We build heavy handling machines and sell them through dealers to cement, feed and fertiliser plants. Our dealers ask for a palletizing robot arm that comes ready on its own stand, with a gripper for filled bags.

1. Volume: 600 complete machines a year.
2. Load: 140 kg at the tool flange, gripper included, at a reach of 2,850 mm from the arm's upright axis.
3. Bags: paper and woven sacks up to 50 kg and 800 x 400 x 160 mm. They leak air and dust.
4. Stacking: from a pallet deck 150 mm above the floor to a stack top at 2,000 mm, with bag centres up to 2.2 m from the axis at every layer.
5. Layout: conveyors and pallets may stand anywhere round the machine, with no dead angle. Bags are laid at any heading, and picked from conveyors that slope up to 8 degrees toward or away from the arm.
6. Rate: 1,000 bags an hour, in three shifts.
7. Other tools: customers also fit their own, so the flange follows ISO 9409-1-125-6-M10.
8. Loss of power or air: neither the arm nor the bag may drop.
9. Floor: stand and fittings within 2.2 x 2.2 m, anchored to concrete. Whole machine at most 2,000 kg.
10. Surroundings: indoors, abrasive dust, daily sweeping but no washing down.
11. Supply: 400 V three-phase through a separate control cabinet, which is not part of this request, and air at 6 bar. All lines join the arm at one place at its back.
12. Service: a dealer's two fitters must be able to exchange the wrist as one unit on site.
13. Our shop: we machine, weld and assemble. We have no permanent moulds or press dies, and our deburring drum takes pieces up to 300 mm long.

**Design reasoning**

**What the bags and pallets ask**

1. **Load cases.** The arm holds 140 kg at 2,850 mm. A 50 kg bag with a gripper of about 50 kg leaves 40 kg in hand. At 1,000 bags an hour a cycle lasts 3.6 s, so the drives must be sized for starts as well as for weight.

2. **Heights.** The gripper needs up to 481 mm under the tool face while it opens, and beside a bag already laid it has to open above that bag. The tool face therefore works from 631 mm (150 + 481) to 2,481 mm (2,000 + 481) above the floor.

**An arm that stays light beyond the shoulder**

3. **Arm lengths.** The shoulder lies 240 mm out and 720 mm up. The lower arm is 1,150 mm long and the forearm 1,730 mm, set 160 mm above the elbow. With the stretch limit in the controller this reaches 2,851 mm.

4. **Stand.** On the floor, the tool face would rise to only 2,113 mm. A 1,400 mm stand puts the level of full reach at 1,905 mm, inside the stacking range. The bottom layer can then be laid out to about 2.5 m.

5. **Forearm drive.** A motor and reducer at the elbow weigh about 100 kg and add 100 x 9.81 x 1.15 = 1,130 N m to the shoulder. Even after taking off the link that they replace, J2 would exceed its rating. Both drives therefore sit at the shoulder. J3 turns a 390 mm crank, and a rear link carries its motion to the elbow housing.

6. **Keeping the bag level.** Levelling rods would hold the flange plumb but couldn't follow a sloping conveyor. A servo, J4, tilts it 10 degrees either way. J5 turns it 360 degrees each way.

7. **Wrist motors.** J3 could carry them at the wrist. Behind the elbow they stay out of the bag dust and balance part of the forearm. Two tubes, one inside the other, take their motion forward.

**Drives against loads**

8. **J2.** About 330 kg hangs at the elbow: 330 x 9.81 x 1.15 = 3,720 N m. Lower arm and link add about 1,080 N m. Against this estimate of 4,800 N m, a 40 N m motor through 153:1 at 86% gives 5,260 N m. That saves a balancer, but the reserve is under 10% on estimated masses: weigh them before release; a heavier arm needs the balancer.

9. **J3.** The same drive gives 5,260 N m against an estimated 3,320 N m. In the tightest fold the crank's effective arm is 390 x cos 62° = 183 mm, so the link pulls 18 kN at rest and 59 kN at the drive's 10,800 N m limit. The tail pin then sees 59,000 x 29 / 8,950 = 190 MPa at its 45 mm shoulder, so the pins are 42CrMo4. The 1.5 mm fillet about doubles the stress locally; fatigue is still to be worked out.

10. **J1.** A 23:87 gear pair and a hollow 35:1 reducer give 3,920 N m rated and 9,800 N m peak. With an estimated 2,000 kg m² at full reach, the arm gets to 140 deg/s in 2.44 x 2,000 / 9,800 = 0.5 s.

11. **J4 and J5.** J4 has 680 N m rated. A load centred 250 mm below the flange asks 140 x 9.81 x 0.465 x sin 10° = 111 N m at full tilt; the rest is for starts. J5 has 350 N m and turns at 420 deg/s.

**No dead angle, and cables that survive it**

12. **J1 stop.** A fixed stop would take its own width out of the circle. A pawl that swings 25 degrees either way lets the arm turn 360 degrees and stops it 2 degrees past each end.

13. **Cables.** The harness rises through a 72 mm guard tube in J1. Between its clamps lie 1,250 mm of loose cores, coiled in the base to take the twist. It ends at a socket and an air union on the forearm, so the gripper's own lines can be changed alone.

**Holding leaky bags without power**

14. **Gripper.** A suction head drops the bag when its blower stops. Two combs of eight 12 mm stainless tines reach under the bag instead, and a press pad steadies it. There are 450 mm between the levers and 181 mm under the raised pad.

15. **Grip.** An 80 mm cylinder at 5 bar pushes 2,510 N on a 72 mm lever: 180 N m a comb. The fastest swing at full reach asks an estimated 154 N m. A check valve and double-solenoid valves keep the combs shut at rest when air or power fails, but not surely through a hard stop, which asks about 187 N m. Every motor has a spring-applied brake.

**What each piece is made of, at 600 a year**

16. **Castings.** Sand moulds suit this volume and need only patterns and core boxes, no permanent moulds. Turret, lower arm, crank, link, elbow and wrist are ductile iron; the base is grey-painted cast iron. Cores make the grease rooms and cable ways, and 3 mm of stock is left on most machined faces.

17. **Forearm.** In A356 it weighs about 21 kg; in iron it would weigh 35 kg more and take most of J2's reserve. At its 156 mm section, with 10 mm walls, payload and wrist give 195 x 9.81 x 1,430 / 157,000 = 17 MPa at rest; starts and fatigue have yet to be added.

18. **Stand.** Frames of 140 x 140 x 8 mm box section are sawn and welded. The four seats for the base are milled after the table is welded, because welding pulls the plate out of flat. Welding it into the frames can pull them again, so they must be measured last, and milled again if out.

19. **Other families.**
   - Covers, brackets and plates: laser-cut, then bent, drilled or tapped as needed. Those over 300 mm, such as the comb bars, don't fit the drum and need deburring by hand.
   - Pins, sleeves and flanges: turned from bar.
   - Spur gears: 16MnCr5, hobbed, carburised and ground.
   - Bought: motors, reducers, bearings, seals, mitre gears, cylinders, valves and connectors.

**Order of assembly**

- Weld and paint the stand; bolt on the base with eight M20 screws.
- Fit guard tube, pawl, J1 reducer and centre gear; lower the turret over them and fit the J1 motor.
- Sling crank and lower arm between the cheeks; fit reducers, cheek discs and motors from outside.
- Hang the elbow on its two pins; close the parallelogram with the link.
- Build the wrist on the bench; bolt on forearm and wrist.
- Push in the drive tubes from behind, then the elbow's sleeve, gears and motors.
- Fit the gripper, lay the harness and grease the gears.

**Service.** The drive tubes float on hexagons, so the wrist comes off its eight M10 screws without opening the elbow's gears. Link and elbow pins have jacking threads.

**Check against the brief**

| Need | Verdict |
|---|---|
| 140 kg at 2,850 mm | Reach met, 2,851 mm; J2 and J3 hold the load at rest by estimate; load test to follow |
| Bag size | Met: 450 mm wide, 181 mm high, open at both ends for the length |
| Stacking range | Met: 2.5 m at the bottom layer, more at the top |
| No dead angle; any heading | Met: 360 degrees at J1, 720 at J5 |
| 8 degree slope | Met: 10 degrees |
| 1,000 bags an hour, three shifts | Not shown: J2's and J3's torque over the 3.6 s cycle and the reducers' life to be worked out, then tested |
| ISO flange | Met: six M10 on 125 mm, 80 mm recess |
| Loss of power or air | Arm: brakes provided; J2's must hold 4,800 / 153 = 31 N m, still to be specified and tested. Bag: missed; valves keep the combs shut at rest (leakage to be measured), but a hard stop out of the fastest swing can force them open |
| 2.2 x 2.2 m | Met: feet 1,850 x 1,970 mm; fittings and hoses behind bring the depth to about 1,920 mm; four M20 anchors a foot, their pull to be worked out |
| 2,000 kg | First estimate 1,780 kg, probably low; to be added up from the model and weighed, with a lighter stand if it is over |
| Dust | Lip seals and O-rings; to be tested |
| Supply at one place | Met: connector panel behind the base, with the earth screw beside it; shop air reaches it through a regulator on the stand |
| Wrist exchange | Met by layout; at about 55 kg the wrist needs a hoist; time to be tested |

**Trade-offs I accept**

- The tines dip as they open, so a bag leaves them about 80 mm above the layer, and about 240 mm above it beside a bag already laid.
- The tines close from below, so the pick-up conveyor needs gaps at their 80 mm pitch. Whether customers' conveyors can have them is still to be asked.
- Tilting J4 turns the flange slightly, and the controller must cancel it.
- The amplifiers' current limits protect reducers, gears and the elbow's tail, so they must stay set.
- The twisting cores in J1 and the loose hose turn round J5 need a life test.

**Open points**

- Missed: the combs don't surely hold the bag through J1's hardest starts and stops. Their reserve in the fastest swing is only about 17%. At full reach a hard stop adds 4.9 x 2.85 = 14 m/s² at right angles to the swing's 17, which makes 22. On a 50 kg bag centred 130 mm below the pivots, that is 50 x 5 x 0.13 = 33 N m more: 187 N m against 180, and a bag thrown from the combs could hit someone.
- Before release the combs need stronger cylinders that give at least twice the demand, starts and stops included. Twice 187 N m is 5,200 N on the 72 mm lever, which at 5 bar takes a 125 mm bore. The present cylinders clear the yokes by only 2 mm, and the larger ones would also touch the head plate. Still to be worked out are the demand at shorter reach, where J1 starts harder, a wider gripper frame, the strength of levers and pivot screws, and the gripper's new mass. The model still has the present cylinders and frame.
- J2's backward and J3's downward limits have no buffers of their own; lower arm and crank stop each other, in some poses only well past those limits. Both limits need buffers on the turret before release.

design.py (build123d, millimetres) builds the pieces and their assembly, and ends with product, the parts list, where each made piece names the folder of its shop programs. Its other words: bodies: what moves as one, the first standing still; joins: how the copies of a body hold; joints: a tree, each at 0 in the pose drawn; stops: copies that meet at the end of a range; loops: pins that close a linkage; couples: gears, screws, belts and cables; followers: pushed along until they touch; order: each copy with the way it comes from, and how far; show: about six seconds of the product at work; stands: false if it is held, hung or bolted down; mounted: what a wall, door or bench holds; yearly: how many are made in a year; spec: the ratings, loads, sizes and flows of such a product; drives: what moves each axis; tools: tool points with their payload; harnesses: wires and cables with their ends, holds and runs, cut to length; tolerances: datums, sizes and fits that matter, by piece. Part 1 of 5:

FILE: design.py
"""Five-axis bag palletizer, 140 kg at 2850 mm, on a welded pedestal, with its tine gripper."""
import math
from collections import defaultdict, namedtuple
from functools import cache

from build123d import *


# ---------------------------------------------------------------- axes
PEDESTAL_H = 1400  # floor to the base's underside
J2_X, J2_Z = 240, 720
ARM_L, CRANK_L = 1150, 390
FORE_L, FORE_UP = 1730, 160
FLANGE_DROP = 215
J1, J2, J3, J5 = 8, 42.5, 60.3, -8
J2_LIMITS, J3_LIMITS, TILT_LIMIT = (-55, 100), (-10, 102), 10
# Each range stands alone below; the controller also keeps J3 - J2 within -33 (full reach) and 62 (the crank's buffer), and J4 within TILT_LIMIT of plumb
STOCK, DRAFT, LEAD = 3, 1.2, 0.8  # machining stock and draft of castings, lead-in of seats
SLIP, WIDE_SLIP = 0.04, 0.15  # play of a pilot, and of a large one in a milled seat
TIGHT, BALL_TIGHT = 0.02, 0.01  # mean interference of k6 and N7 seats, which only centre: shoulders, keys and circlips carry the loads
SHANK_TIGHT = 0.025  # oversize of a diamond pin's r6 shank, which alone holds it in its reamed hole
COUPLING_PLAY = 0.1  # across the flats of a hexagon shaft in a sliding coupling
ROOT_R = 1.5  # fillet at the shoulder of a pin
REDUCER_EASE = WIDE_SLIP - SLIP
# Screws and plugs go in with thread locker, bearing rings with retaining compound, and the flat joints of grease rooms get flange sealant; only where it alone holds is it listed as a join
# Shaft seals, round dowels and spring pins are drawn at their nominal size, without the oversize that they are sold with

# ---------------------------------------------------------------- features
X, Y, Z = Vector(1, 0, 0), Vector(0, 1, 0), Vector(0, 0, 1)
CUT = Mode.SUBTRACT
PITCH = {4: 0.7, 5: 0.8, 6: 1, 8: 1.25, 10: 1.5, 12: 1.75, 16: 2, 20: 2.5}
CLEAR = {4: 4.5, 5: 5.5, 6: 6.6, 8: 9, 10: 11, 12: 13.5, 16: 17.5, 20: 24}
HEAD = {4: 7, 5: 8.5, 6: 10, 8: 13, 10: 16, 12: 18, 16: 24, 20: 30}
HEX_KEY = {4: 3, 5: 4, 6: 5, 8: 6, 10: 8, 12: 10, 16: 14, 20: 17}
KEYS = {19: (6, 6, 3.5), 35: (10, 8, 5)}  # shaft: width, height, depth in the shaft

Drilling = namedtuple("Drilling", "place d depth tap thread pitch flat ream sink", defaults=(0, 0, 0, False, False, 0))  # runs down -z of its place
Seat = namedtuple("Seat", "place d high core mouth", defaults=(0, 0))  # round cut from its floor up; free inside core; lead-in at the height mouth


def at(point, axis=Z):
    """A place whose z runs along axis."""
    return Location(Plane(origin=point, z_dir=axis, x_dir=Y if abs(Vector(axis).normalized().X) > 0.9 else X))


def lift(z):
    return Pos(0, 0, z)


FLIP = Rot(180, 0, 0)


def spaced(count, first=0.0):
    return [first + 360 * k / count for k in range(count)]


def polar(r, angle):
    return r * math.cos(math.radians(angle)), r * math.sin(math.radians(angle))


def ring(place, r, angles):
    return [place * Pos(*polar(r, a)) for a in angles]


def grid(place, dx, dy):
    return [place * Pos(i * dx / 2, j * dy / 2) for i in (-1, 1) for j in (-1, 1)]


def tapped(places, size, thread, pitch=0):
    pitch = pitch or PITCH[size]
    return [Drilling(p, round(size - pitch + 0.01, 1), thread + 3 * pitch, size, thread, pitch) for p in places]


def cleared(places, size, depth):
    return [Drilling(p, CLEAR[size], depth) for p in places]


def sunk(places, size, high):
    """Counterbores whose floors lie at the places."""
    return [Drilling(p * lift(high), HEAD[size] + (2 if size > 6 else 1), high, flat=True) for p in places]


def doweled(places, depth):
    return [Drilling(p, 8, depth, ream=True) for p in places]


def tooling(places, depth, d=8):
    """Through holes, outside the grease rooms, by which a casting is bolted to the mill's table"""
    return [Drilling(p, d, depth) for p in places]


def outline(points):
    """A face through corners (u, v), or (u, v, radius) where they are rounded."""
    corners, edges = [], []
    for k, p in enumerate(points):
        here, r = Vector(*p[:2]), p[2] if len(p) > 2 else 0
        a, b = ((Vector(*q[:2]) - here).normalized() for q in (points[k - 1], points[(k + 1) % len(points)]))
        half = math.radians(a.get_angle(b)) / 2
        corners.append((here + a * (r / math.tan(half)), here + (a + b).normalized() * (r / math.sin(half) - r), here + b * (r / math.tan(half))) if r else (here,))
    for k, corner in enumerate(corners):
        if (corners[k - 1][-1] - corner[0]).length > 1e-6:
            edges.append(Edge.make_line(corners[k - 1][-1], corner[0]))
        if len(corner) > 1:
            edges.append(Edge.make_three_point_arc(*corner))
    face = Face(Wire(edges))
    return face if face.normal_at().Z > 0 else -face


def oblong(u0, u1, v0, v1, r=0):
    return [(u0, v0, r), (u1, v0, r), (u1, v1, r), (u0, v1, r)]


def both_sides(half):
    """Corners of the +u half, followed by their mirror images."""
    return half + [(-p[0], *p[1:]) for p in half[::-1] if p[0]]


def octagon(across, corner):
    a, b = across / 2, across / 2 - corner
    return both_sides([(b, -a, 6), (a, -b, 6), (a, b, 6), (b, a, 6)])


def turned(profile, place=Location()):
    """A body of revolution through corners (r, z) about the place's z."""
    return place * Solid.revolve(Plane.XZ * outline(profile), 360, Axis.Z)


def drum(d, z0, z1, place=Location(), bore=0):
    return turned(oblong(bore / 2, d / 2, z0, z1), place)


def boss(d, z0, z1, place, edge=3):
    """A drafted round boss that narrows from z0 to its rounded top at z1."""
    return turned([(0, z0), (d / 2 + abs(z1 - z0) * math.tan(math.radians(DRAFT)), z0), (d / 2, z1, edge), (0, z1)], place)


def slab(points, axis, start, end, edge=0, parting=None):
    """An outline in (y, z), (x, z) or (x, y) drawn along x, y or z; drafted both ways from parting, with its end edges rounded."""
    way, plane = {"x": (X, Plane.YZ), "y": (Y, Plane.XZ), "z": (Z, Plane.XY)}[axis]
    root = start if parting is None else parting
    sketch = Pos(way * root) * (plane * outline(points))
    with BuildPart() as part:
        for level in (start, end):
            if level != root:
                extrude(sketch, abs(level - root), dir=way * math.copysign(1, level - root), taper=0 if parting is None else DRAFT)
        if edge:
            fillet([e for e in part.edges() for level in (start, end) if level != parting and all(abs((e @ t).dot(way) - level) < 1e-3 for t in (0, 0.5))], edge)
    return part.part.solid()


def drilled(holes):
    """What drills and taps take out."""
    bodies = []
    for h in holes:
        point = 0 if h.flat else 0.3 * h.d
        thread = [(h.tap / 2, 0), (h.tap / 2, -h.thread), (h.d / 2, -h.thread)] if h.tap else [(h.d / 2, 0)]
        mouth = [(h.sink / 2, 0), (h.d / 2, (h.d - h.sink) / 2)] if h.sink else thread
        bodies.append(turned([(0, 0), *mouth, (h.d / 2, -h.depth), (0, -h.depth - point)], h.place))
    return bodies


def bored(seats):
    """What facing and boring take out."""
    bodies = []
    for s in seats:
        r = s.d / 2
        wall = [(r, s.mouth - LEAD), (r + LEAD + 0.5, s.mouth + 0.5), (0, s.mouth + 0.5)] if s.mouth else [(r, s.high + 0.5), (0, s.high + 0.5)]
        bodies.append(turned([(0, 0), (r, 0), *wall], s.place))
    return bodies


def machined(casting, seats, holes):
    with BuildPart() as part:
        add(casting)
        for cut in bored(seats):
            add(cut, mode=CUT)
        for flat in (True, False):
            if some := [h for h in holes if h.flat == flat]:
                add(drilled(some), mode=CUT)
    return part.part


def joined(bodies, less=()):
    with BuildPart() as part:
        for body in bodies:
            add(body)
        for body in less:
            add(body, mode=CUT)
    return part.part


def stepped(steps, inside=False, lead=0.5):
    """Corners (r, z) of a row of diameters (d, z0, z1), with each edge that stands out broken."""
    corners, out = [], -1 if inside else 1
    for k, (d, z0, z1) in enumerate(steps):
        before, after = (not 0 <= j < len(steps) or (d - steps[j][0]) * out > 2 * lead for j in (k - 1, k + 1))
        corners += [(d / 2 - out * lead, z0), (d / 2, z0 + lead)] if before and d else [(d / 2, z0)]
        corners += [(d / 2, z1 - lead), (d / 2 - out * lead, z1)] if after and d else [(d / 2, z1)]
    return corners


def hexagon(across, z0, z1):
    return slab([polar(across / math.sqrt(3), a) for a in spaced(6)], "z", z0, z1)


# A turned piece: corners (r, z) outside and inside, z rising; grooves outside and recesses inside (d, z0, z1); milled hexagons (across, z0, z1);
# socket: across the flats of a broached bore; roots: outside corners with a fillet
Round = namedtuple("Round", "outer inner holes grooves recesses hexagons socket roots", defaults=((), (), (), (), (), 0, ()))


def round_piece(r):
    z0, z1 = r.outer[0][1], r.outer[-1][1]
    body = turned([*[(*c, ROOT_R) if c in r.roots else c for c in r.outer], *(r.inner[::-1] or [(0, z1), (0, z0)])])
    cuts = [drum(2 * d, a, b, bore=d) for d, a, b in r.grooves] + [drum(*recess) for recess in r.recesses]
    cuts += [drum(2 * across, a, b) - hexagon(across, a, b) for across, a, b in r.hexagons] + ([hexagon(r.socket, z0, z1)] if r.socket else [])
    return machined(joined([body], cuts), [], r.holes)


def plate(points, thickness, holes=(), windows=(), drillings=()):
    """A flat piece on z = 0 with cut holes (x, y, d)."""
    with BuildPart() as part:
        with BuildSketch():
            add(outline(points))
            for window in windows:
                add(outline(window), mode=CUT)
            for x, y, d in holes:
                with Locations((x, y)):
                    Circle(d / 2, mode=CUT)
        extrude(amount=thickness)
        if drillings:
            add(drilled(drillings), mode=CUT)
    return part.part


def corners_of(dx, dy, d):
    return [(i * dx / 2, j * dy / 2, d) for i in (-1, 1) for j in (-1, 1)]


def keyseat(d, middle, length):
    """DIN 6885 seat on the +x side of a shaft along z."""
    width, depth = KEYS[d][0] - TIGHT, KEYS[d][2]
    return slab(oblong(-width / 2, width / 2, middle - length / 2, middle + length / 2, width / 2), "x", d / 2 - depth, d / 2 + 1)


def keyway_top(d):
    return d / 2 - KEYS[d][2] + KEYS[d][1] + 0.3


def keyway(d, z0, z1):
    return slab(oblong(0, keyway_top(d), -KEYS[d][0] / 2, KEYS[d][0] / 2), "z", z0, z1)


# ---------------------------------------------------------------- sizes of the bought drives
Motor = namedtuple("Motor", "frame length flange pilot circle screw shaft reach key plug stack")
Stack = namedtuple("Stack", "od bore back front")  # the laminations, with z from the flange
MAIN_STACK = Stack(164, 118, -162, -32)  # at 16 kPa in its air gap it gives 44 N m for long
WRIST_STACK = Stack(114, 69, -96, -40)
MAIN_MOTOR = Motor(174, 232, 18, 114.3, 200, 12, 35, 70, 50, 40, MAIN_STACK)
WRIST_MOTOR = Motor(130, 150, 12, 110, 145, 8, 19, 54, 32, 23, WRIST_STACK)
MOTOR_CAP, AIR_GAP, COIL_END = 38, 0.8, 12
PLUG_SIZES = {40: (42, 1.5), 23: (30, 1), 17: (19, 1)}  # thread: body, pitch
Reducer = namedtuple("Reducer", "od body carrier length case flange bore sun crank posts post")
J1_REDUCER = Reducer(486, 420, 380, 94, (0, 86), (8, 57), 130, 124, 105, 138, 32)
MAIN_REDUCER = Reducer(355, 310, 280, 130, (8, 126), (10, 40), 66, 40, 66, 96, 26)
WRIST_REDUCER = Reducer(190, 156, 136, 56, (0, 52), (8, 32), 22, 18, 32, 46, 11)
J1_CASE_BOLTS = (228, [-49, -35, -21, -7, 7, 21, 35, 49, 117, 131, 145, 159, 173, 187])
POST_ANGLES = [a + b for a in (0, 120, 240) for b in (30, 60, 90)]
MAIN_CASE_BOLTS, MAIN_CARRIER_BOLTS = (167.5, spaced(20, 9)), (124, spaced(30, 6))
WRIST_CASE_BOLTS, WRIST_CARRIER_BOLTS = (87.5, [a for a in spaced(12) if a % 180 != 90]), (50, spaced(12, 15))
CHEEK_BOLTS = (192.5, [a + 25 * k for a in (15, 195) for k in range(7)])
ORING_WIDE, ORING_DEEP = 7.6, 2.4  # recess round a pilot for a 3 mm cord


def motor_bolts(place, m):
    return ring(place, m.circle / 2, spaced(4, 45))


def grease_ports(places, depth):
    return [Drilling(p * lift(2), 9, depth + 2, 10, 12, 1) for p in places]


# ---------------------------------------------------------------- pedestal
BOX, BOX_WALL, BOX_R = 140, 8, 16
PEDESTAL_X, PEDESTAL_Y, KNEE_Y, SPLAY = 845, 535, 905, 42
TOP_PLATE, TOP_PLATE_X, SKIM, FOOT_PLATE, FOOT = 15.88, (-480, 340), 2, 19.05, 300
FRAME_TOP = PEDESTAL_H + SKIM - TOP_PLATE
TOP_MITRE, KNEE_MITRE = (90 - SPLAY) / 2, SPLAY / 2
BEAM_HALF = PEDESTAL_Y - BOX / 2 * math.tan(math.radians(TOP_MITRE))
LEG_L = (KNEE_Y - BOX / 2 - BEAM_HALF) / math.sin(math.radians(SPLAY))
POST_L = FRAME_TOP - BOX / 2 - LEG_L * math.cos(math.radians(SPLAY)) - FOOT_PLATE
FOOT_BOLTS = [(i * a, j * b) for i in (-1, 1) for j in (-1, 1) for a, b in ((275, 212), (212, 275))]
SOLES, BEARER, BACKING, BACKING_T = 245, (150, 100), 120, 40  # a bearer and a bar lie under each pair of the base's soles
MEMBERS = {  # half length on the centre line, mitres at the two ends
    "cross_beam": (BEAM_HALF, -TOP_MITRE, TOP_MITRE),
    "leg": (LEG_L / 2, -TOP_MITRE, KNEE_MITRE),
    "post": (POST_L / 2, -KNEE_MITRE, 0),
    "side_beam": (PEDESTAL_X - BOX, 0, 0),
    "bearer": (PEDESTAL_Y - BOX, 0, 0),
}
BACKING_HOLES = tapped([at((x - SOLES, y, BACKING_T / 2)) for x, y in FOOT_BOLTS if x > 0], 20, BACKING_T + 6)
TOP_SEATS = [Seat(p, 150, SKIM) for p in grid(lift(TOP_PLATE - SKIM), 2 * SOLES, 2 * SOLES)]  # milled into one plane after welding
TOP_DRAINS = tooling(grid(lift(TOP_PLATE), 240, 480), TOP_PLATE + 2)


def vent(high=BOX):
    return [Drilling(at((0, 0, -high / 2), -Z), 8, BOX_WALL + 2)]


def box_member(half, start, end, size=(BOX, BOX)):
    a, b = (BOX * math.tan(math.radians(m)) for m in (start, end))
    with BuildPart() as part:
        with BuildSketch(Plane.YZ):
            RectangleRounded(*size, BOX_R)
            RectangleRounded(size[0] - 2 * BOX_WALL, size[1] - 2 * BOX_WALL, BOX_R - BOX_WALL, mode=CUT)
        extrude(amount=half + BOX, both=True)
        add(slab([(-half - a, -BOX), (half - b, -BOX), (half + b, BOX), (-half + a, BOX)], "y", -BOX, BOX), mode=Mode.INTERSECT)
        add(drilled(vent(size[1])), mode=CUT)
    return part.part


def make_cross_beam():
    return box_member(*MEMBERS["cross_beam"])


def make_leg():
    return box_member(*MEMBERS["leg"])


def make_post():
    return box_member(*MEMBERS["post"])


def make_side_beam():
    return box_member(*MEMBERS["side_beam"])


def make_bearer():
    return box_member(*MEMBERS["bearer"], BEARER)


def top_plate_blank():
    return plate(oblong(*TOP_PLATE_X, 20 - PEDESTAL_Y, PEDESTAL_Y - 20, 15), TOP_PLATE, [(x, y, CLEAR[20]) for x, y in FOOT_BOLTS])


def make_top_plate():
    return machined(top_plate_blank(), TOP_SEATS, TOP_DRAINS)


def make_backing_bar():  # under the top plate, tapped for the base's bolts
    return machined(slab(oblong(-BACKING / 2, BACKING / 2, -BACKING_T / 2, BACKING_T / 2), "y", BOX - PEDESTAL_Y, PEDESTAL_Y - BOX), [], BACKING_HOLES)


def make_foot_plate():  # for four M20 anchors
    return plate(oblong(-FOOT / 2, FOOT / 2, -FOOT / 2, FOOT / 2, 20), FOOT_PLATE, corners_of(FOOT - 70, FOOT - 70, 24))


# ---------------------------------------------------------------- base
BASE_HALF, BASE_SOLE, BASE_FOOT, BASE_H, BASE_SEAT, BASE_WALL, POCKET = 305, 16, 56, 178, 196, 16, 180
PANEL_X, PANEL_HALF, PANEL_H, PANEL_NOTCH = -480, 228, 225, (80, 186)
SHEET, BRACKET_SHEET = 3.04, 4.76
EYE = 268
COVER_SIZE, COVER_SCREWS = (224, 156), (192, 128)
COVER_PLACES = [at((0, s * (BASE_HALF + 1), 97), Y * s) for s in (-1, 1)]
PANEL_PLACE = Location(Plane((PANEL_X, 0, 0), x_dir=-Y, z_dir=-X))
PANEL_SCREWS = [(s * u, v) for s in (-1, 1) for u, v in ((208, 30), (208, 210), (104, 210), (70, 30))]
GUARD_SCREWS = (52, spaced(4, 45))
EYE_PLACES = [at((i * EYE, j * EYE, BASE_FOOT - 2)) * Rot(0, 0, -45) for i in (-1, 1) for j in (-1, 1)]
FOOT_PLACES = [at((x, y, BASE_FOOT - 2)) for x, y in FOOT_BOLTS]
EARTH_PLACES = [at((-375, -PANEL_HALF - 4, z), -Y) for z in (58, 92, 153)]
FLOOR_SCREWS = [(i * a, j * b) for i in (-1, 1) for j in (-1, 1) for a, b in ((295, 130), (130, 295))]
FLOOR_PLACE = at((0, 0, BASE_SOLE), -Z)
SIDE_HOLES = [at((140, s * BASE_HALF, z), Y * s) for s in (-1, 1) for z in (92, 140)]
BASE_POST = at((-305, -31, BASE_SOLE + 26))
# J1's stop: the turret's dog swings a pawl against either cheek of the notch, 2 degrees past each end of the range
PAWL_X, PAWL_Z, PAWL_T, PAWL_L, PAWL_R, PAWL_SWING = -384, 214, 25.4, 120, (28, 14), 25
PAWL_PLACE, PAWL_SINK = at((PAWL_X, 0, PAWL_Z)), 14
GUARD_PILOT = (82, 4)
BASE_GREASE = at((0, -62, BASE_H - 21), -Z)  # J1's grease goes in here, behind the right cover, and rises through the reducer to the turret's plugs
BASE_SEATS = {
    "sole": [Seat(at((i * SOLES, j * SOLES, 0), -Z), 180, STOCK) for i in (-1, 1) for j in (-1, 1)],
    "top": [Seat(lift(BASE_SEAT + 6), 420, STOCK, 370), Seat(lift(BASE_SEAT), J1_REDUCER.carrier + REDUCER_EASE, 6, 72, 6),
            Seat(lift(BASE_SEAT - GUARD_PILOT[1] - 1), GUARD_PILOT[0], GUARD_PILOT[1] + 1, 72, GUARD_PILOT[1] + 1), Seat(PAWL_PLACE, 52, STOCK)],
}
BASE_TOOLING = tooling([at((x, y, BASE_H)) for x, y in ((255, 0), (-110, 262), (-110, -262))], 26)
BASE_HOLES = [
    *BASE_TOOLING, *[Drilling(p * lift(3), 40, 3, flat=True) for p in FOOT_PLACES], *cleared(FOOT_PLACES, 20, BASE_FOOT + 4),
    *[Drilling(p * lift(3), 38, 3, flat=True) for p in EYE_PLACES], *tapped(EYE_PLACES, 16, 31),
    *tapped(ring(lift(BASE_SEAT), J1_REDUCER.posts, POST_ANGLES), 16, 26), *tapped(ring(lift(BASE_SEAT), *GUARD_SCREWS), 6, 13),
    *tapped([q for p in COVER_PLACES for q in grid(p, *COVER_SCREWS)], 8, 23), *tapped([FLOOR_PLACE * Pos(*p) for p in FLOOR_SCREWS], 6, 12),
    *tapped([PANEL_PLACE * Pos(*p) for p in PANEL_SCREWS], 8, 17), *tapped(EARTH_PLACES + SIDE_HOLES, 8, 22), *tapped([BASE_POST], 8, 15),
    Drilling(PAWL_PLACE, 20, PAWL_SINK, flat=True), *tapped([PAWL_PLACE * lift(-PAWL_SINK)], 16, 35), *grease_ports([BASE_GREASE], 42),
]


def pawl_flank(swing):
    """The ends of the pawl's left flank, from its pivot."""
    normal = swing + math.degrees(math.acos((PAWL_R[0] - PAWL_R[1]) / PAWL_L))
    return Vector(*polar(PAWL_R[0], normal)), Vector(*polar(PAWL_L, swing)) + Vector(*polar(PAWL_R[1], normal))


def pawl_bed():
    """Fills the front of the notch, but for the fan in which the pawl swings."""
    root, nose = (p + Y * 0.3 for p in pawl_flank(PAWL_SWING))  # with room for the draft
    (x0, y0, _), (x1, y1, _) = root - (nose - root) * 0.25, nose
    fan = slab([(x1, -y1), (x1, y1), (root.X + 14, root.Y + 14 * (y1 - y0) / (x1 - x0)), (root.X + 6, 36, 6), (x0, 36), (x0, -36), (root.X + 6, -36, 6), (root.X + 14, -root.Y - 14 * (y1 - y0) / (x1 - x0))], "z", -2, 12, 0, 12)
    bed = slab(oblong(-30, 57, -PANEL_NOTCH[0] - 10, PANEL_NOTCH[0] + 10), "z", PANEL_NOTCH[1] - PAWL_Z - 6, PANEL_H - PAWL_Z, 0, PANEL_NOTCH[1] - PAWL_Z - 6)
    return PAWL_PLACE * joined([joined([bed], [fan]), boss(42, -4, STOCK, Location(), 1)])


@cache
def base_outside():
    with BuildPart() as part:
        add(slab(oblong(-BASE_HALF, BASE_HALF, -BASE_HALF, BASE_HALF, 30), "z", BASE_SOLE, BASE_H, 6, BASE_SOLE))
        for turn in spaced(4):  # bolt pockets over the four feet
            add(Rot(0, 0, turn) * slab(oblong(POCKET - 3, 400, POCKET - 3, 400, 26), "z", BASE_FOOT, BASE_H + 5, 10, BASE_H + 5), mode=CUT)
            add(Rot(0, 0, turn) * slab(oblong(188, 302, 188, 302, 28), "z", -STOCK, BASE_SOLE, 0, BASE_SOLE))
        add(boss(410, BASE_H - 5, BASE_SEAT + 6 + STOCK, Location(), 2))
        add(slab(oblong(-340, -290, -165, 165, 8), "z", BASE_SOLE, BASE_H - 8, 6, BASE_SOLE))
        add(slab(oblong(PANEL_X - 20, -322, -PANEL_HALF - 2, PANEL_HALF + 2, 12), "z", BASE_SOLE, PANEL_H, 6, BASE_SOLE))  # connector box
        add(slab(oblong(PANEL_X - 50, PANEL_X, -300, 300), "z", 0, 300), mode=CUT)
        add(slab(both_sides([(PANEL_NOTCH[0] - 8, PANEL_NOTCH[1], 10), (PANEL_NOTCH[0] + 4, PANEL_H + 10)]), "x", PANEL_X - 5, -310), mode=CUT)
        add(pawl_bed())
        add(slab(oblong(-398, -352, -PANEL_HALF - 4, -200, 3), "z", BASE_SOLE, 172))
        for s in (-1, 1):  # cover pads, and the lugs for optional J1 stops
            add(slab(oblong(-116, 116, *sorted((s * 285, s * (BASE_HALF + 1))), 3), "z", BASE_SOLE, BASE_H - 1))
            add(slab(oblong(5, 105, *sorted((s * 214, s * 244)), 6), "z", BASE_H - 5, 226, 4, BASE_H - 5))
    return part.part


def cross(reach, arm):
    quarter = [(reach, -arm, 20), (reach, arm, 20), (arm, arm, 40)]
    return [(x * c - y * s, x * s + y * c, r) for c, s in ((1, 0), (0, 1), (-1, 0), (0, -1)) for x, y, r in quarter]


@cache
def base_room():
    return joined([
        slab(cross(BASE_HALF - BASE_WALL - 3, POCKET - BASE_WALL - 4), "z", -30, BASE_H - 22, 8), turned([(0, 100), (62, 100), (62, 150), (38, 162, 20), (38, 240), (0, 240)]),
        drum(J1_REDUCER.carrier - 2 * STOCK, BASE_SEAT + STOCK, 240),
        slab(oblong(-80, 80, 48, 146, 20), "y", -BASE_HALF - 20, BASE_HALF + 20),
        slab(oblong(-140, 140, BASE_SOLE + 26, 150, 15), "x", -400, -250),
        slab(both_sides([(PANEL_HALF - 15, BASE_SOLE + 26, 12), (PANEL_HALF - 15, 196, 12), (120, 196, 8), (100, 170, 8)]), "x", PANEL_X - 20, -338, 6),
    ])


def make_base():
    return machined(joined([base_outside()], [base_room()]), sum(BASE_SEATS.values(), []), BASE_HOLES)


PAWL_HOLES = [Drilling(lift(PAWL_T), 20, PAWL_T + 4, ream=True)]


def make_stop_pawl():
    root, nose = pawl_flank(0)
    with BuildPart() as part:
        with BuildSketch():
            with BuildLine():
                left, right = Line(root, nose), Line((root.X, -root.Y), (nose.X, -nose.Y))
                ThreePointArc(left @ 0, (-PAWL_R[0], 0), right @ 0)
                ThreePointArc(left @ 1, (PAWL_L + PAWL_R[1], 0), right @ 1)
            make_face()
        extrude(amount=PAWL_T)
        add(drilled(PAWL_HOLES), mode=CUT)
    return part.part


def make_base_floor():  # shuts the harness's coil in from below
    return plate(cross(BASE_HALF - 1, POCKET - 2), SHEET, [(*p, CLEAR[6]) for p in FLOOR_SCREWS])


def make_base_cover():
    w, h = COVER_SIZE
    return plate(oblong(-w / 2, w / 2, -h / 2, h / 2, 5), SHEET, corners_of(*COVER_SCREWS, CLEAR[8]))


SOCKETS, SOCKET_SCREWS = [(35, 108), (-45, 108)], (32, 103)  # power, signals; the holes of a size 16 B bulkhead housing
BATTERY_AT, BATTERY_SCREWS, AIR_AT, SPARE_AIR_AT = (-150, 115), (84, 84), (150, 150), (188, 150)
PANEL_HOLES = tapped([q for p in SOCKETS for q in grid(Pos(*p, BRACKET_SHEET), *SOCKET_SCREWS)] + grid(Pos(*BATTERY_AT, BRACKET_SHEET), *BATTERY_SCREWS), 4, 7)


def make_connector_panel():
    edge = both_sides([(PANEL_HALF - 2, BASE_SOLE + 1, 5), (PANEL_HALF - 2, PANEL_H - 1, 5), (PANEL_NOTCH[0] + 4, PANEL_H - 1, 5), (PANEL_NOTCH[0] - 6, PANEL_NOTCH[1] - 1, 10)])
    windows = [oblong(u - 18, u + 18, v - 44, v + 44, 3) for u, v in SOCKETS] + [oblong(BATTERY_AT[0] - 37, BATTERY_AT[0] + 37, BATTERY_AT[1] - 37, BATTERY_AT[1] + 37, 12)]
    return plate(edge, BRACKET_SHEET, [(*p, CLEAR[8]) for p in PANEL_SCREWS] + [(*p, 20.4) for p in (AIR_AT, SPARE_AIR_AT)], windows, PANEL_HOLES)


GUARD_TUBE = Round(stepped([(GUARD_PILOT[0] - SLIP, -GUARD_PILOT[1], 0), (118, 0, 8), (80, 8, 168)], lead=1), stepped([(72, -GUARD_PILOT[1], 168)], True, 1.5), cleared(ring(lift(8), *GUARD_SCREWS), 6, 10))


def make_guard_tube():
    return round_piece(GUARD_TUBE)


# ---------------------------------------------------------------- turret
TABLE_D, TABLE_FLAT, TABLE_Z, TABLE_TOP, DECK_Z, DOME_Z, TUB_R = 600, 296, 282, 325, 445, 365, 288
CHEEK_IN, CHEEK_SEAT, CHEEK_OUT, CHEEK_D, CHEEK_BORE = 192, 258, 268, 430, 360
J1_MODULE, J1_PINION, J1_WHEEL, J1_MOTOR_ANGLE, J1_MOTOR_Z = 3, 23, 87, 220, 450
J1_MOTOR_XY = polar(J1_MODULE * (J1_PINION + J1_WHEEL) / 2, J1_MOTOR_ANGLE)
J1_PAD = at((*J1_MOTOR_XY, J1_MOTOR_Z))
J1_GEAR_Z = 306
CHEEKS = [at((J2_X, s * CHEEK_SEAT, J2_Z), Y * s) for s in (-1, 1)]
CABLE_HOLE = (98, 494)
CHEEK_BOX, CHEEK_FILLET = 210, 30  # the right cheek carries the whole arm: an inner wall closes it to a box, and a fillet runs into the tub's front wall
CHEEK_WINDOWS = [(58, 138, 466, 522), (58, 138, 320, 404), (195, 251, 386, 488)]  # in that wall: for J2's leads, the drain and the core's prints
TABLE_BOLTS = ring(lift(TABLE_TOP), *J1_CASE_BOLTS)
CHEEK_PADS = [(205, 300, 398, 488), (58, 138, 372, 410), (-45, 15, 345, 430)]
CHEEK_PAD_HOLES = [(282, 472), (120, 390), (-15, 413), (223, 472), (223, 414), (282, 414), (75, 390), (-15, 362)]
J1_GREASE = [at((*polar(110, a), DOME_Z - 1)) for a in (40, 140)]
TURRET_PEG = at((326, CHEEK_OUT + 1, 484), Y)  # what is left of a peg that the casting stands on in the mill
BRIDGE_PLACE = at((75, 0, DOME_Z))
BRIDGE_SCREWS = [(10, -22), (10, 22)]
POINTER_PLACE, POINTER_SCREWS = Rot(0, 0, -63) * at((280, 0, TABLE_Z + 2), -Z), [(0, -16), (0, 16)]
DOG_D, DOG_L, DOG_SINK = 40, 65, 10
DOG_PLACE = at((274, 0, TABLE_Z + 2 + DOG_SINK), -Z)
# Buffers that the lower arm meets 2 degrees past J2's forward limit, and the crank 2 degrees past J3's upper one
TURRET_BUFFERS = [Pos(J2_X, 0, J2_Z) * Rot(0, turn, 0) * Pos(*spot) * Rot(0, lean, 0) * Rot(0, 0, 90) * lift(-10)
                  for turn, spot, lean in ((J2_LIMITS[1] + 2, (192, -119, 150), -87), (J3_LIMITS[0] - 2, (-290, 136, -72.5), 5.9))]
TURRET_SEATS = {
    "table": [Seat(at((0, 0, TABLE_Z), -Z), 498, STOCK, 410), Seat(at((0, 0, TABLE_Z + ORING_DEEP), -Z), J1_REDUCER.body + ORING_WIDE, ORING_DEEP, 410),
              Seat(at((0, 0, TABLE_Z + 10), -Z), J1_REDUCER.body + REDUCER_EASE, 10, 400, 10 - ORING_DEEP),
              Seat(DOG_PLACE, DOG_D, DOG_SINK, 0, DOG_SINK), Seat(at((0, 0, 347), -Z), 125, 12, 84, 11), Seat(at((0, 0, 350), -Z), 114, 3, 84), Seat(at((0, 0, 361), -Z), 100, 11, 84)],
    "deck": [Seat(J1_PAD, 230, STOCK, 88), Seat(J1_PAD * lift(-ORING_DEEP), MAIN_MOTOR.pilot + ORING_WIDE, ORING_DEEP, 88), Seat(J1_PAD * lift(-8), MAIN_MOTOR.pilot, 8, 88, 8 - ORING_DEEP)],
    **{side: [Seat(p, CHEEK_D + 6, CHEEK_OUT - CHEEK_SEAT + 1, CHEEK_BORE - 10), Seat(p * lift(-68), CHEEK_BORE, 68, CHEEK_BORE - 10, 68)] for side, p in zip(("right", "left"), CHEEKS)},
}
PAD_PLACES = [at((x, s * (CHEEK_OUT + 5), z), Y * s) for x, z in CHEEK_PAD_HOLES for s in (-1, 1)]
TURRET_TOOLING = tooling(ring(lift(TABLE_TOP), 256, (120, 140, 160, 180)), 44) + tapped(PAD_PLACES[:14], 8, 34)  # the tub's drains, and the pad holes
TURRET_HOLES = [
    *TURRET_TOOLING, *cleared(TABLE_BOLTS, 12, 47), *tapped(motor_bolts(J1_PAD, MAIN_MOTOR), 12, 34),
    *tapped([q for p in CHEEKS for q in ring(p, *CHEEK_BOLTS)], 12, 28),
    *tapped(PAD_PLACES[14:], 8, 16),
    *grease_ports(J1_GREASE, 32), *tapped([BRIDGE_PLACE * Pos(*p) for p in BRIDGE_SCREWS], 8, 15),
    *tapped([POINTER_PLACE * Pos(*p) for p in POINTER_SCREWS], 6, 12), *tapped([DOG_PLACE], 16, 26), *tapped([p * Pos(s * 18, 0) for p in TURRET_BUFFERS for s in (-1, 1)], 6, 13),
]


@cache
def turret_outside():
    side = [(-320, 314), (150, 314, 100), (272, 328, 30), (352, 465, 160), (400, 640), (240, 760), (32, 760), (-88, DECK_Z + 5, 75), (-320, DECK_Z + 5)]
    with BuildPart() as part:
        add(slab(side, "y", -CHEEK_OUT, CHEEK_OUT, 10, 0))
        add(slab([(-TUB_R, -TUB_R, TUB_R), (500, -TUB_R), (500, TUB_R), (-TUB_R, TUB_R, TUB_R)], "z", 300, 800), mode=Mode.INTERSECT)
        add(turned([(0, TABLE_Z - STOCK), (245, TABLE_Z - STOCK), (247, TABLE_Z + 2), (TABLE_D / 2, TABLE_Z + 2, 4), (TABLE_D / 2, TABLE_TOP - 4, 10), (250, TABLE_TOP + 10), (0, TABLE_TOP + 10)]))
        for s in (-1, 1):
            add(boss(CHEEK_D - 2, 0, CHEEK_SEAT + STOCK, at((J2_X, 0, J2_Z), Y * s), 2))
            for pad in CHEEK_PADS:
                add(slab(oblong(*pad, 12), "y", s * (CHEEK_OUT - 12), s * (CHEEK_OUT + 5), 3, s * (CHEEK_OUT - 12)))
            add(boss(CHEEK_D, 30, STOCK, CHEEKS[s > 0], 0), mode=CUT)
        add(Rot(0, 0, J1_MOTOR_ANGLE - 4) * slab(oblong(TUB_R - 16, TUB_R + 1, -64, 64, 4), "z", TABLE_TOP - 5, DECK_Z - 5))  # flat and ledge under the J1 motor
        add(Rot(0, 0, J1_MOTOR_ANGLE) * slab(oblong(TUB_R - 16, TUB_R + 11, -60, 40, 6), "z", DECK_Z - 19, DECK_Z - 4, 3))
        add(boss(21, -12, 0, TURRET_PEG, 0))
        add(boss(30, -20, -44, DOG_PLACE))  # over the dog's screw
        add(slab(oblong(-500, 500, -TABLE_FLAT, TABLE_FLAT), "z", 0, J2_Z + CHEEK_D / 2 - 4), mode=Mode.INTERSECT)  # flats to stand on in the mill
    return part.part


@cache
def turret_tower():
    """Gear dome and motor tower, which stand in the tub."""
    x, y = J1_MOTOR_XY
    return joined([boss(320, TABLE_TOP - 5, DOME_Z, Location(), 14), drum(128, TABLE_TOP - 5, 430, Pos(x, y)), slab(oblong(x - 94, x + 94, y - 94, y + 94, 46), "z", 422, J1_MOTOR_Z + STOCK)])


def cheek_wall():
    """The right cheek's inner wall, which passes behind the room for the J1 motor."""
    plan = [(-70, 4 - CHEEK_IN), (-70, -CHEEK_BOX - 34), (-24, -CHEEK_BOX, 30), (400, -CHEEK_BOX), (400, 4 - CHEEK_IN)]
    return joined([slab(plan, "z", 300, 800)], [slab(oblong(*w, 26), "y", -CHEEK_OUT, 0) for w in CHEEK_WINDOWS])


@cache
def turret_tub():
    r = TUB_R - 20
    pockets = joined([slab([(-56, 329, 20), (110, 329), (258, 348, 20), (330, 472, 140), (356, 570), (42, 715), (-56, 465, 40)], "y", -CHEEK_OUT + 24, CHEEK_OUT - 24, 8)],
                     [drum(CHEEK_D - 4, -300, 300, at((J2_X, 0, J2_Z), Y)), cheek_wall()])  # inside the cheeks
    with BuildPart() as part:
        add(slab([(-300, -244), (-85, -244, 14), (-85, 4 - CHEEK_IN, 14), (250, 4 - CHEEK_IN, 30), (250, CHEEK_IN - 4, 30), (-85, CHEEK_IN - 4, 14), (-85, 244, 14), (-300, 244)], "z", TABLE_TOP, DECK_Z + 20, 6))
        add(slab([(-r, -r, r), (500, -r), (500, r), (-r, r, r)], "z", 300, 800), mode=Mode.INTERSECT)
        add(slab(oblong(-CHEEK_IN, CHEEK_IN, DECK_Z - 3, 1000, 12), "x", -340, 500))  # between the cheeks
        add(pockets)
        add(slab(oblong(CABLE_HOLE[0] - 32, CABLE_HOLE[0] + 32, CABLE_HOLE[1] - 23, CABLE_HOLE[1] + 23, 22), "y", -300, 300))
        add(slab(oblong(-165, -92, 348, 404, 10), "y", -300, -200))  # window to the table bolts
        add(drum(262, -1, 330, J1_PAD))  # room for the motor
    return part.part


@cache
def turret_gear_room():
    return joined([turned([(0, 250), (207, 250), (207, TABLE_Z + 7), (203, TABLE_Z + 7), (203, 299, 4), (142, 299, 4), (140, 336, 4), (44, 336), (44, 380), (0, 380)]), drum(92, 295, 470, Pos(*J1_MOTOR_XY))])


def buffer_seats():
    """A wall across the front of the tub, blended into the right cheek, and a lug inside the left cheek."""
    wall, lug = (p * Pos(-p.position.Y, 0) for p in TURRET_BUFFERS)
    side, toe = -CHEEK_IN - 1, CHEEK_FILLET - CHEEK_IN
    blend = slab([(side, -1, CHEEK_FILLET), (side, CHEEK_FILLET), (side - 8, CHEEK_FILLET), (side - 8, -8), (toe, -8), (toe, -1)], "y", -13, 13)
    return [wall * slab([(-15, 0, 2), (15, 0, 2), (34, -58), (-2, -58), (-15, -22, 30)], "x", -CHEEK_IN - 54, CHEEK_IN + 54) & turret_outside(), wall * blend & turret_outside(),
            lug * slab([(-15, 0, 2), (15, 0, 2), (16, -56, 8), (-15, -56, 8)], "x", 103, CHEEK_IN + 20)]


@cache
def turret_casting():
    return joined([joined([turret_outside()], [turret_tub()]), turret_tower(), *buffer_seats()], [turret_gear_room()])


def make_turret():
    return machined(turret_casting(), sum(TURRET_SEATS.values(), []), TURRET_HOLES)


def make_zero_pointer():
    return plate([(-10, -26, 4), (18, -26, 8), (48, 0, 2), (18, 26, 8), (-10, 26, 4)], BRACKET_SHEET, [(*p, CLEAR[6]) for p in POINTER_SCREWS])


STOP_DOG = Round(stepped([(DOG_D - SLIP, 0, DOG_L)], lead=1), stepped([(CLEAR[16], 0, DOG_L - 17), (26, DOG_L - 17, DOG_L)], True))


def make_stop_dog():
    return round_piece(STOP_DOG)


# The cheek's outer disc is a piece of its own, so that every seat is cut from outside
DISC_T, DISC_MOTOR, DISC_CARRIER = 25, 19, -33
DISC_RIM_BOLTS, DISC_CARRIER_BOLTS = ring(lift(DISC_T - 12), *CHEEK_BOLTS), ring(lift(DISC_MOTOR), *MAIN_CARRIER_BOLTS)
DISC_CHECKS = ring(lift(DISC_T - 1), 160, (78, 258))  # leak checks, which open outside the reducer's seal
DISC_GREASE = ring(lift(DISC_MOTOR - 1), 101, (105, 255))  # grease in and out, through the pockets of two crankshaft wheels
DISC_PORTS = grease_ports(DISC_CHECKS, 35)
CHEEK_DISC = Round(
    [(147, DISC_CARRIER - 6), (148, DISC_CARRIER - 5), (148, -8), *stepped([(CHEEK_BORE - WIDE_SLIP, -8, 0), (CHEEK_D, 0, DISC_T)], lead=1)[:-2], (CHEEK_D / 2, DISC_T - 5), (CHEEK_D / 2 - 1.5, DISC_T - 1.5), (CHEEK_D / 2 - 5, DISC_T)],
    stepped([(MAIN_REDUCER.carrier + REDUCER_EASE, DISC_CARRIER - 6, DISC_CARRIER), (66, DISC_CARRIER, 1), (80, 1, DISC_MOTOR - 8), (MAIN_MOTOR.pilot, DISC_MOTOR - 8, DISC_MOTOR - ORING_DEEP),
             (MAIN_MOTOR.pilot + ORING_WIDE, DISC_MOTOR - ORING_DEEP, DISC_MOTOR), (280, DISC_MOTOR, DISC_T)], True),
    [*sunk(DISC_RIM_BOLTS, 12, 12), *cleared(DISC_RIM_BOLTS, 12, 16), *cleared(DISC_CARRIER_BOLTS, 12, 54), *DISC_PORTS, *grease_ports(DISC_GREASE, 53),
     *tapped(motor_bolts(lift(DISC_MOTOR), MAIN_MOTOR), 12, 26), *tapped(ring(lift(DISC_T), 198, (172, 180, 188, -8, 0, 8)), 6, 10)])


def make_cheek_disc():
    return round_piece(CHEEK_DISC)


# ---------------------------------------------------------------- lower arm: z from the shoulder to the elbow
HUB_FACE, HUB_D, HUB_BACK, HUB_FLOOR = 185, 400, 62, 84
ARM_WALL, ARM_EDGE, EAR_IN, EAR_OUT, EAR_D, CROTCH, ARM_HEEL = 14, 24, 100, 197, 170, 950, 285
ARM_ROWS = [  # z, back, front, right, left
    (20, -178, 180, -176, 150), (133, -139, 191, -176, 150), (246, -66, 195, -170, 150), (359, -12, 196, -144, 150), (472, 3, 196, -119, 148), (585, 3, 192, -113, 144),
    (698, -6, 180, -122, 146), (811, -25, 160, -142, 165), (924, -46, 135, -164, 183), (1037, -63, 105, -182, 190), (1150, -79, 80, -191, 192)]
ARM_COVER_PLACE = Location(Plane((-12, 30, 630), x_dir=-Y, z_dir=(-math.cos(math.radians(4)), 0, -math.sin(math.radians(4)))))
ARM_COVER_SIZE, ARM_COVER_SCREWS = (146, 290), (114, 228)
ELBOW_SIDES = [at((0, 0, 0), Y * s) for s in (-1, 1)]
ELBOW_PIN_SEAT, ELBOW_PIN_BOLTS, CAP_SCREWS = 173, (52, spaced(6)), (73, spaced(3, 90))
HUB_POST = at((-22, -HUB_BACK, 8), Y) * Rot(0, 0, -70)
CROTCH_PLACE, CROTCH_SCREWS, CROTCH_HIGH = at((93, 0, CROTCH)), [(20, -24), (20, 4)], 45
# Falling back, the arm meets the crank's buffer; the one on its own back lies beyond the working range
ARM_BUFFER = Location(Plane((-52, 110, 905), x_dir=-Y, z_dir=(-math.cos(math.radians(10)), 0, -math.sin(math.radians(10)))))


def hub_seats(place):
    """Face, O-ring recess and pilot for the case of a shoulder reducer."""
    d = MAIN_REDUCER.body
    return [Seat(place, HUB_D + 6, STOCK, d - 10), Seat(place * lift(-ORING_DEEP), d + ORING_WIDE, ORING_DEEP, d - 10), Seat(place * lift(-24), d + REDUCER_EASE, 24, d - 10, 24 - ORING_DEEP)]


def hub_room(place):
    r = MAIN_REDUCER.body / 2
    return turned([(0, 40), (r - STOCK, 40), (r - STOCK, -18), (r + 2, -23), (r + 2, HUB_FLOOR - HUB_FACE, 8), (0, HUB_FLOOR - HUB_FACE)], place)


ARM_HUB, CRANK_HUB = at((0, -HUB_FACE, 0), -Y), at((0, HUB_FACE, 0), Y)
ARM_SEATS = {side: [Seat(p * lift(EAR_OUT), EAR_D + 20, STOCK + 3, 110), Seat(p * lift(ELBOW_PIN_SEAT), 128, EAR_OUT - ELBOW_PIN_SEAT, 70), Seat(p * lift(EAR_IN - 1), 80, ELBOW_PIN_SEAT - EAR_IN + 1, 70, ELBOW_PIN_SEAT - EAR_IN + 1)]
             for side, p in zip(("right", "left"), (lift(ARM_L) * p for p in ELBOW_SIDES))}
ARM_SEATS["right"] += hub_seats(ARM_HUB)
ARM_BOSSES = [at((x, -177, 978), -Y) for x in (-11, 91)]  # these and the holes in its back take the user's equipment
ARM_BACK_HOLES = [Pos(x, y, z) * Rot(0, -100, 0) for x, y, z in ((-37, -11, 858), (-41, -11, 880), (-66, -145, 1055), (-66, 145, 1055))]
ARM_DRAINS = ring(at((0, -HUB_BACK - 1, 0), Y), 125, (0, 90, 180))  # plugged drains of the hub's grease room
ARM_TOOLING = grease_ports(ARM_DRAINS, 24) + tooling([at((50, y, 900), Y * y) for y in (-162, 183)], 22, 6)
ARM_HOLES = [
    *ARM_TOOLING, *tapped(ring(ARM_HUB, *MAIN_CASE_BOLTS), 12, 24),
    *[h for p in ELBOW_SIDES for h in tapped(ring(lift(ARM_L) * p * lift(ELBOW_PIN_SEAT), *ELBOW_PIN_BOLTS), 10, 22) + tapped(ring(lift(ARM_L) * p * lift(EAR_OUT), *CAP_SCREWS), 5, 11)],
    *tapped(grid(ARM_COVER_PLACE, *ARM_COVER_SCREWS), 6, 13), *tapped([HUB_POST], 8, 12), *tapped([CROTCH_PLACE * Pos(*p) for p in CROTCH_SCREWS], 6, 12),
    *tapped([ARM_BUFFER * Pos(s * 18, 0) for s in (-1, 1)], 6, 13),
    *tapped(ARM_BOSSES + ARM_BACK_HOLES, 8, 22),
]


def arm_body(wall, rows):
    sections = []
    for z, back, front, right, left in rows:
        back, front, right, left, r = back + wall, front - wall, right + wall, left - wall, ARM_EDGE - wall * 0.8
        a, b = (abs(y) * math.tan(math.radians(DRAFT + 0.3)) for y in (right, left))
        sections.append(lift(z) * outline([(back - 2, 0, 400), (back - 2 + a, right, r), (front + 2 - a, right, r), (front + 2, 0, 400), (front + 2 - b, left, r), (back - 2 + b, left, r)]))
    with BuildPart() as part:
        loft(sections)
    return part.part


@cache
def arm_outside():
    return joined([arm_body(0, ARM_ROWS), boss(HUB_D - 2, 0, HUB_FACE + STOCK, ELBOW_SIDES[0], 5), *[boss(EAR_D, 0, EAR_OUT + STOCK, lift(ARM_L) * p, 4) for p in ELBOW_SIDES],
                   *[boss(22, -10, 0, p, 1.5) for p in ARM_BOSSES]])


@cache
def arm_pads():
    w, h = ARM_COVER_SIZE
    return [ARM_COVER_PLACE * slab(oblong(-w / 2 - 2, w / 2 + 2, -h / 2 - 2, h / 2 + 2, 14), "z", -23, 0), ARM_BUFFER * slab(oblong(-36, 36, -19, 19, 6), "z", -20, 0)]


def arm_fork(grow=0):
    return slab(oblong(-EAR_IN - grow, EAR_IN + grow, CROTCH - grow, ARM_L + 150, 55 + grow), "x", -150, 220)


def arm_heel():
    """The crank's hub turns here, beside the arm's own."""
    return slab([(-HUB_BACK, -260), (230, -260), (230, ARM_HEEL), (20, ARM_HEEL, 30), (-HUB_BACK, 205, 30)], "x", -260, 260)


@cache
def arm_room():
    with BuildPart() as part:
        add(arm_body(ARM_WALL, ARM_ROWS))
        add(slab(oblong(-200, 200, 110, ARM_L - 62), "y", -200, 200), mode=Mode.INTERSECT)
        add([drum(HUB_D - 24, -200, 200, ELBOW_SIDES[0]), drum(EAR_D - 12, -200, 200, lift(ARM_L) * ELBOW_SIDES[0])], mode=CUT)
        add(arm_fork(ARM_WALL), mode=CUT)
        add(Pos(0, -8, 18) * arm_heel(), mode=CUT)
        add(slab(oblong(30, 150, -48, 48, 30), "z", 200, 340))  # cable ways at heel and crotch
        add(slab(oblong(-15, 95, -42, 42, 30), "z", 900, 980))
        add(ARM_COVER_PLACE * slab(oblong(-44, 44, -120, 120, 25), "z", -60, 30))
        add(slab(oblong(-42, 46, 366, 424, 10), "x", -60, 50))
        for s in (-1, 1):  # a window inside each ear lets the core's sand out
            add(slab([(-44, 1008, 7), (16, 1008, 7), (-44, 1062, 7)], "y", s * (EAR_IN - 4), s * (EAR_IN + ARM_WALL + 4)))
    return part.part


@cache
def arm_casting():
    ears = [turned([(0, 90), (37, 90), (37, ELBOW_PIN_SEAT + STOCK), (61, ELBOW_PIN_SEAT + STOCK), (61, 230), (0, 230)], lift(ARM_L) * p) for p in ELBOW_SIDES]
    return joined([arm_outside(), *arm_pads()], [arm_fork(), arm_heel(), arm_room(), hub_room(ARM_HUB), *ears])


def make_lower_arm():
    return machined(arm_casting(), sum(ARM_SEATS.values(), []), ARM_HOLES)


def make_arm_cover():
    w, h = ARM_COVER_SIZE
    return plate(oblong(-w / 2, w / 2, -h / 2, h / 2, 12), SHEET, corners_of(*ARM_COVER_SCREWS, CLEAR[6]))


ELBOW_BEARING = 84  # back of each inner ring, from the middle
SHIM = 1  # picked at assembly, to set the preload of taper bearings and the play of gears
ELBOW_PIN_TIP, ELBOW_PIN_TOP = ELBOW_BEARING - 28, ELBOW_PIN_SEAT + 12
# Ground to g6: the pin slides into the cone, so that no press force passes the rollers and the shim can set their preload.
# Medium-strength anaerobic retaining compound, which cures once the flange is tight, keeps the cone from creeping
ELBOW_JOURNAL = (60 - SLIP / 2, ELBOW_PIN_TIP, ELBOW_BEARING + SHIM)
# Two threads in the flange jack the pin out; grease goes along its axis, through the rollers and out under the seal's lip
ELBOW_PIN = Round(stepped([ELBOW_JOURNAL, (80 - SLIP, ELBOW_BEARING + SHIM, ELBOW_PIN_SEAT), (124, ELBOW_PIN_SEAT, ELBOW_PIN_TOP)], lead=1), (),
                  [*cleared(ring(lift(ELBOW_PIN_TOP), *ELBOW_PIN_BOLTS), 10, 14), *tapped(ring(lift(ELBOW_PIN_TOP), ELBOW_PIN_BOLTS[0], spaced(2, 30)), 10, 15),
                   Drilling(lift(ELBOW_PIN_TOP), 9, 68, 10, 8, 1), Drilling(lift(ELBOW_PIN_TIP) * FLIP, 9, 68)])
ELBOW_CAP_SCREWS = ring(lift(4.5), *CAP_SCREWS)

ELBOW_CAP = Round(stepped([(128 - WIDE_SLIP, -6, 0), (164, 0, 10)], lead=1), stepped([(122, -6, 4), (0, 4, 10)], True), sunk(ELBOW_CAP_SCREWS, 5, 5.5) + cleared(ELBOW_CAP_SCREWS, 5, 6))


def make_elbow_pin():
    return round_piece(ELBOW_PIN)


def make_elbow_cap():
    return round_piece(ELBOW_CAP)


# ---------------------------------------------------------------- crank and rear link
LINK_Y, LINK_EYE, LINK_HALF, LINK_BAR, LINK_BOW = 104, 104, 38, 29, (-152, -44)
CRANK_NEAR, CRANK_FAR, TAIL_FAR, FORK_HALF, COLLAR_SEAT = 35, 173, 193, 42, 63
LINK_PIN, LINK_PIN_NECK, LINK_BORE, LINK_CORE, LINK_PIN_BOLTS = 45, 60, 75, 66, (39, spaced(6, 30))
TAIL = at((-CRANK_L, 0, 0), Y)
CRANK_BUFFER = Pos(-262, 49, 82) * Rot(0, 14, 0)
CRANK_SEATS = {"left": [*hub_seats(CRANK_HUB), Seat(TAIL * lift(CRANK_FAR), 110, STOCK), Seat(TAIL * lift(LINK_Y + FORK_HALF - 1), LINK_PIN_NECK, 28, 0, 28)]}
CRANK_TOOLING = tooling([at((-275, LINK_Y + 12, -28), Y), at((-205, LINK_Y + 12, 12), Y)], 27)
COLLAR_FACE = Seat(TAIL * lift(COLLAR_SEAT), 48, STOCK)
CRANK_HOLES = [
    *CRANK_TOOLING, *tapped(ring(CRANK_HUB, *MAIN_CASE_BOLTS), 12, 24), *tapped(ring(TAIL * lift(CRANK_FAR), *LINK_PIN_BOLTS), 8, 18),
    *tapped([CRANK_BUFFER * Pos(s * 18, 0) for s in (-1, 1)], 6, 13),
]
CRANK_SEATS["right"] = [Seat(at((-CRANK_L, COLLAR_SEAT + STOCK + 1, 0), -Y), 35, 32)]


@cache
def crank_outside():
    side = [(-CRANK_L - 60, -56, 57), (-120, -90), (-120, 84), (-CRANK_L - 60, 58, 57)]
    hub = [(0, HUB_BACK), (130, HUB_BACK, 20), (178, HUB_BACK + 16, 16), (184, LINK_Y), (182, HUB_FACE + STOCK, 2), (0, HUB_FACE + STOCK)]
    return joined([slab(side, "y", CRANK_NEAR, CRANK_FAR - 2, 8, LINK_Y), turned(hub, ELBOW_SIDES[1]), boss(100, CRANK_FAR - 10, CRANK_FAR + STOCK, TAIL, 2)],
                  [slab([(-296, -50, 6), (-187, -62, 8), (-187, 38, 8), (-238, 33, 8)], "y", CRANK_NEAR - 1, LINK_Y - 12, 4, CRANK_NEAR - 1),
                   slab([(-304, -50, 8), (-187, -62, 8), (-187, 58, 8), (-228, 54, 8), (-298, -16, 8)], "y", CRANK_FAR, LINK_Y + 12, 4, CRANK_FAR),
                   slab([(-185, CRANK_NEAR - 1), (-110, CRANK_NEAR - 1), (-110, HUB_BACK - 1)], "z", -120, 120)])


def crank_fork():
    return joined([slab([(-520, -110), (-334, -110), (-322, -5, 40), (-215, 110), (-520, 110)], "y", LINK_Y - FORK_HALF, LINK_Y + FORK_HALF, 5)], [drum(46, CRANK_NEAR, COLLAR_SEAT + STOCK, TAIL)])


def crank_pad():
    return CRANK_BUFFER * slab(oblong(-31, 31, -12, 12, 4), "z", -30, 0)


@cache
def crank_casting():
    return joined([crank_outside(), crank_pad()], [crank_fork(), hub_room(CRANK_HUB)])


def make_crank():
    return machined(crank_casting(), sum(CRANK_SEATS.values(), [COLLAR_FACE]), CRANK_HOLES)


LINK_EYES = {side: [at((0, 0, z), Y * s) for z in (0, ARM_L)] for side, s in (("right", -1), ("left", 1))}
LINK_BEARING = 8  # back of each outer ring, from the middle
LINK_SEATS = {side: [s for p in eyes for s in (Seat(p * lift(LINK_HALF), LINK_EYE + 8, STOCK, LINK_CORE - 4),
                                               Seat(p * lift(LINK_BEARING), LINK_BORE - TIGHT, LINK_HALF - LINK_BEARING, LINK_CORE - 4, LINK_HALF - LINK_BEARING))] for side, eyes in LINK_EYES.items()}
LINK_CAP_RING = (44, spaced(3, 90))
LINK_GREASE = [lift(z) * Rot(0, a, 0) * lift(LINK_EYE / 2 + 1) for z, a in ((0, -135), (ARM_L, -45))]  # between each pair of bearings
LINK_TOOLING = tooling([at((sum(LINK_BOW) / 2, 12, z), Y) for z in (285, ARM_L - 290)], 26, 6)
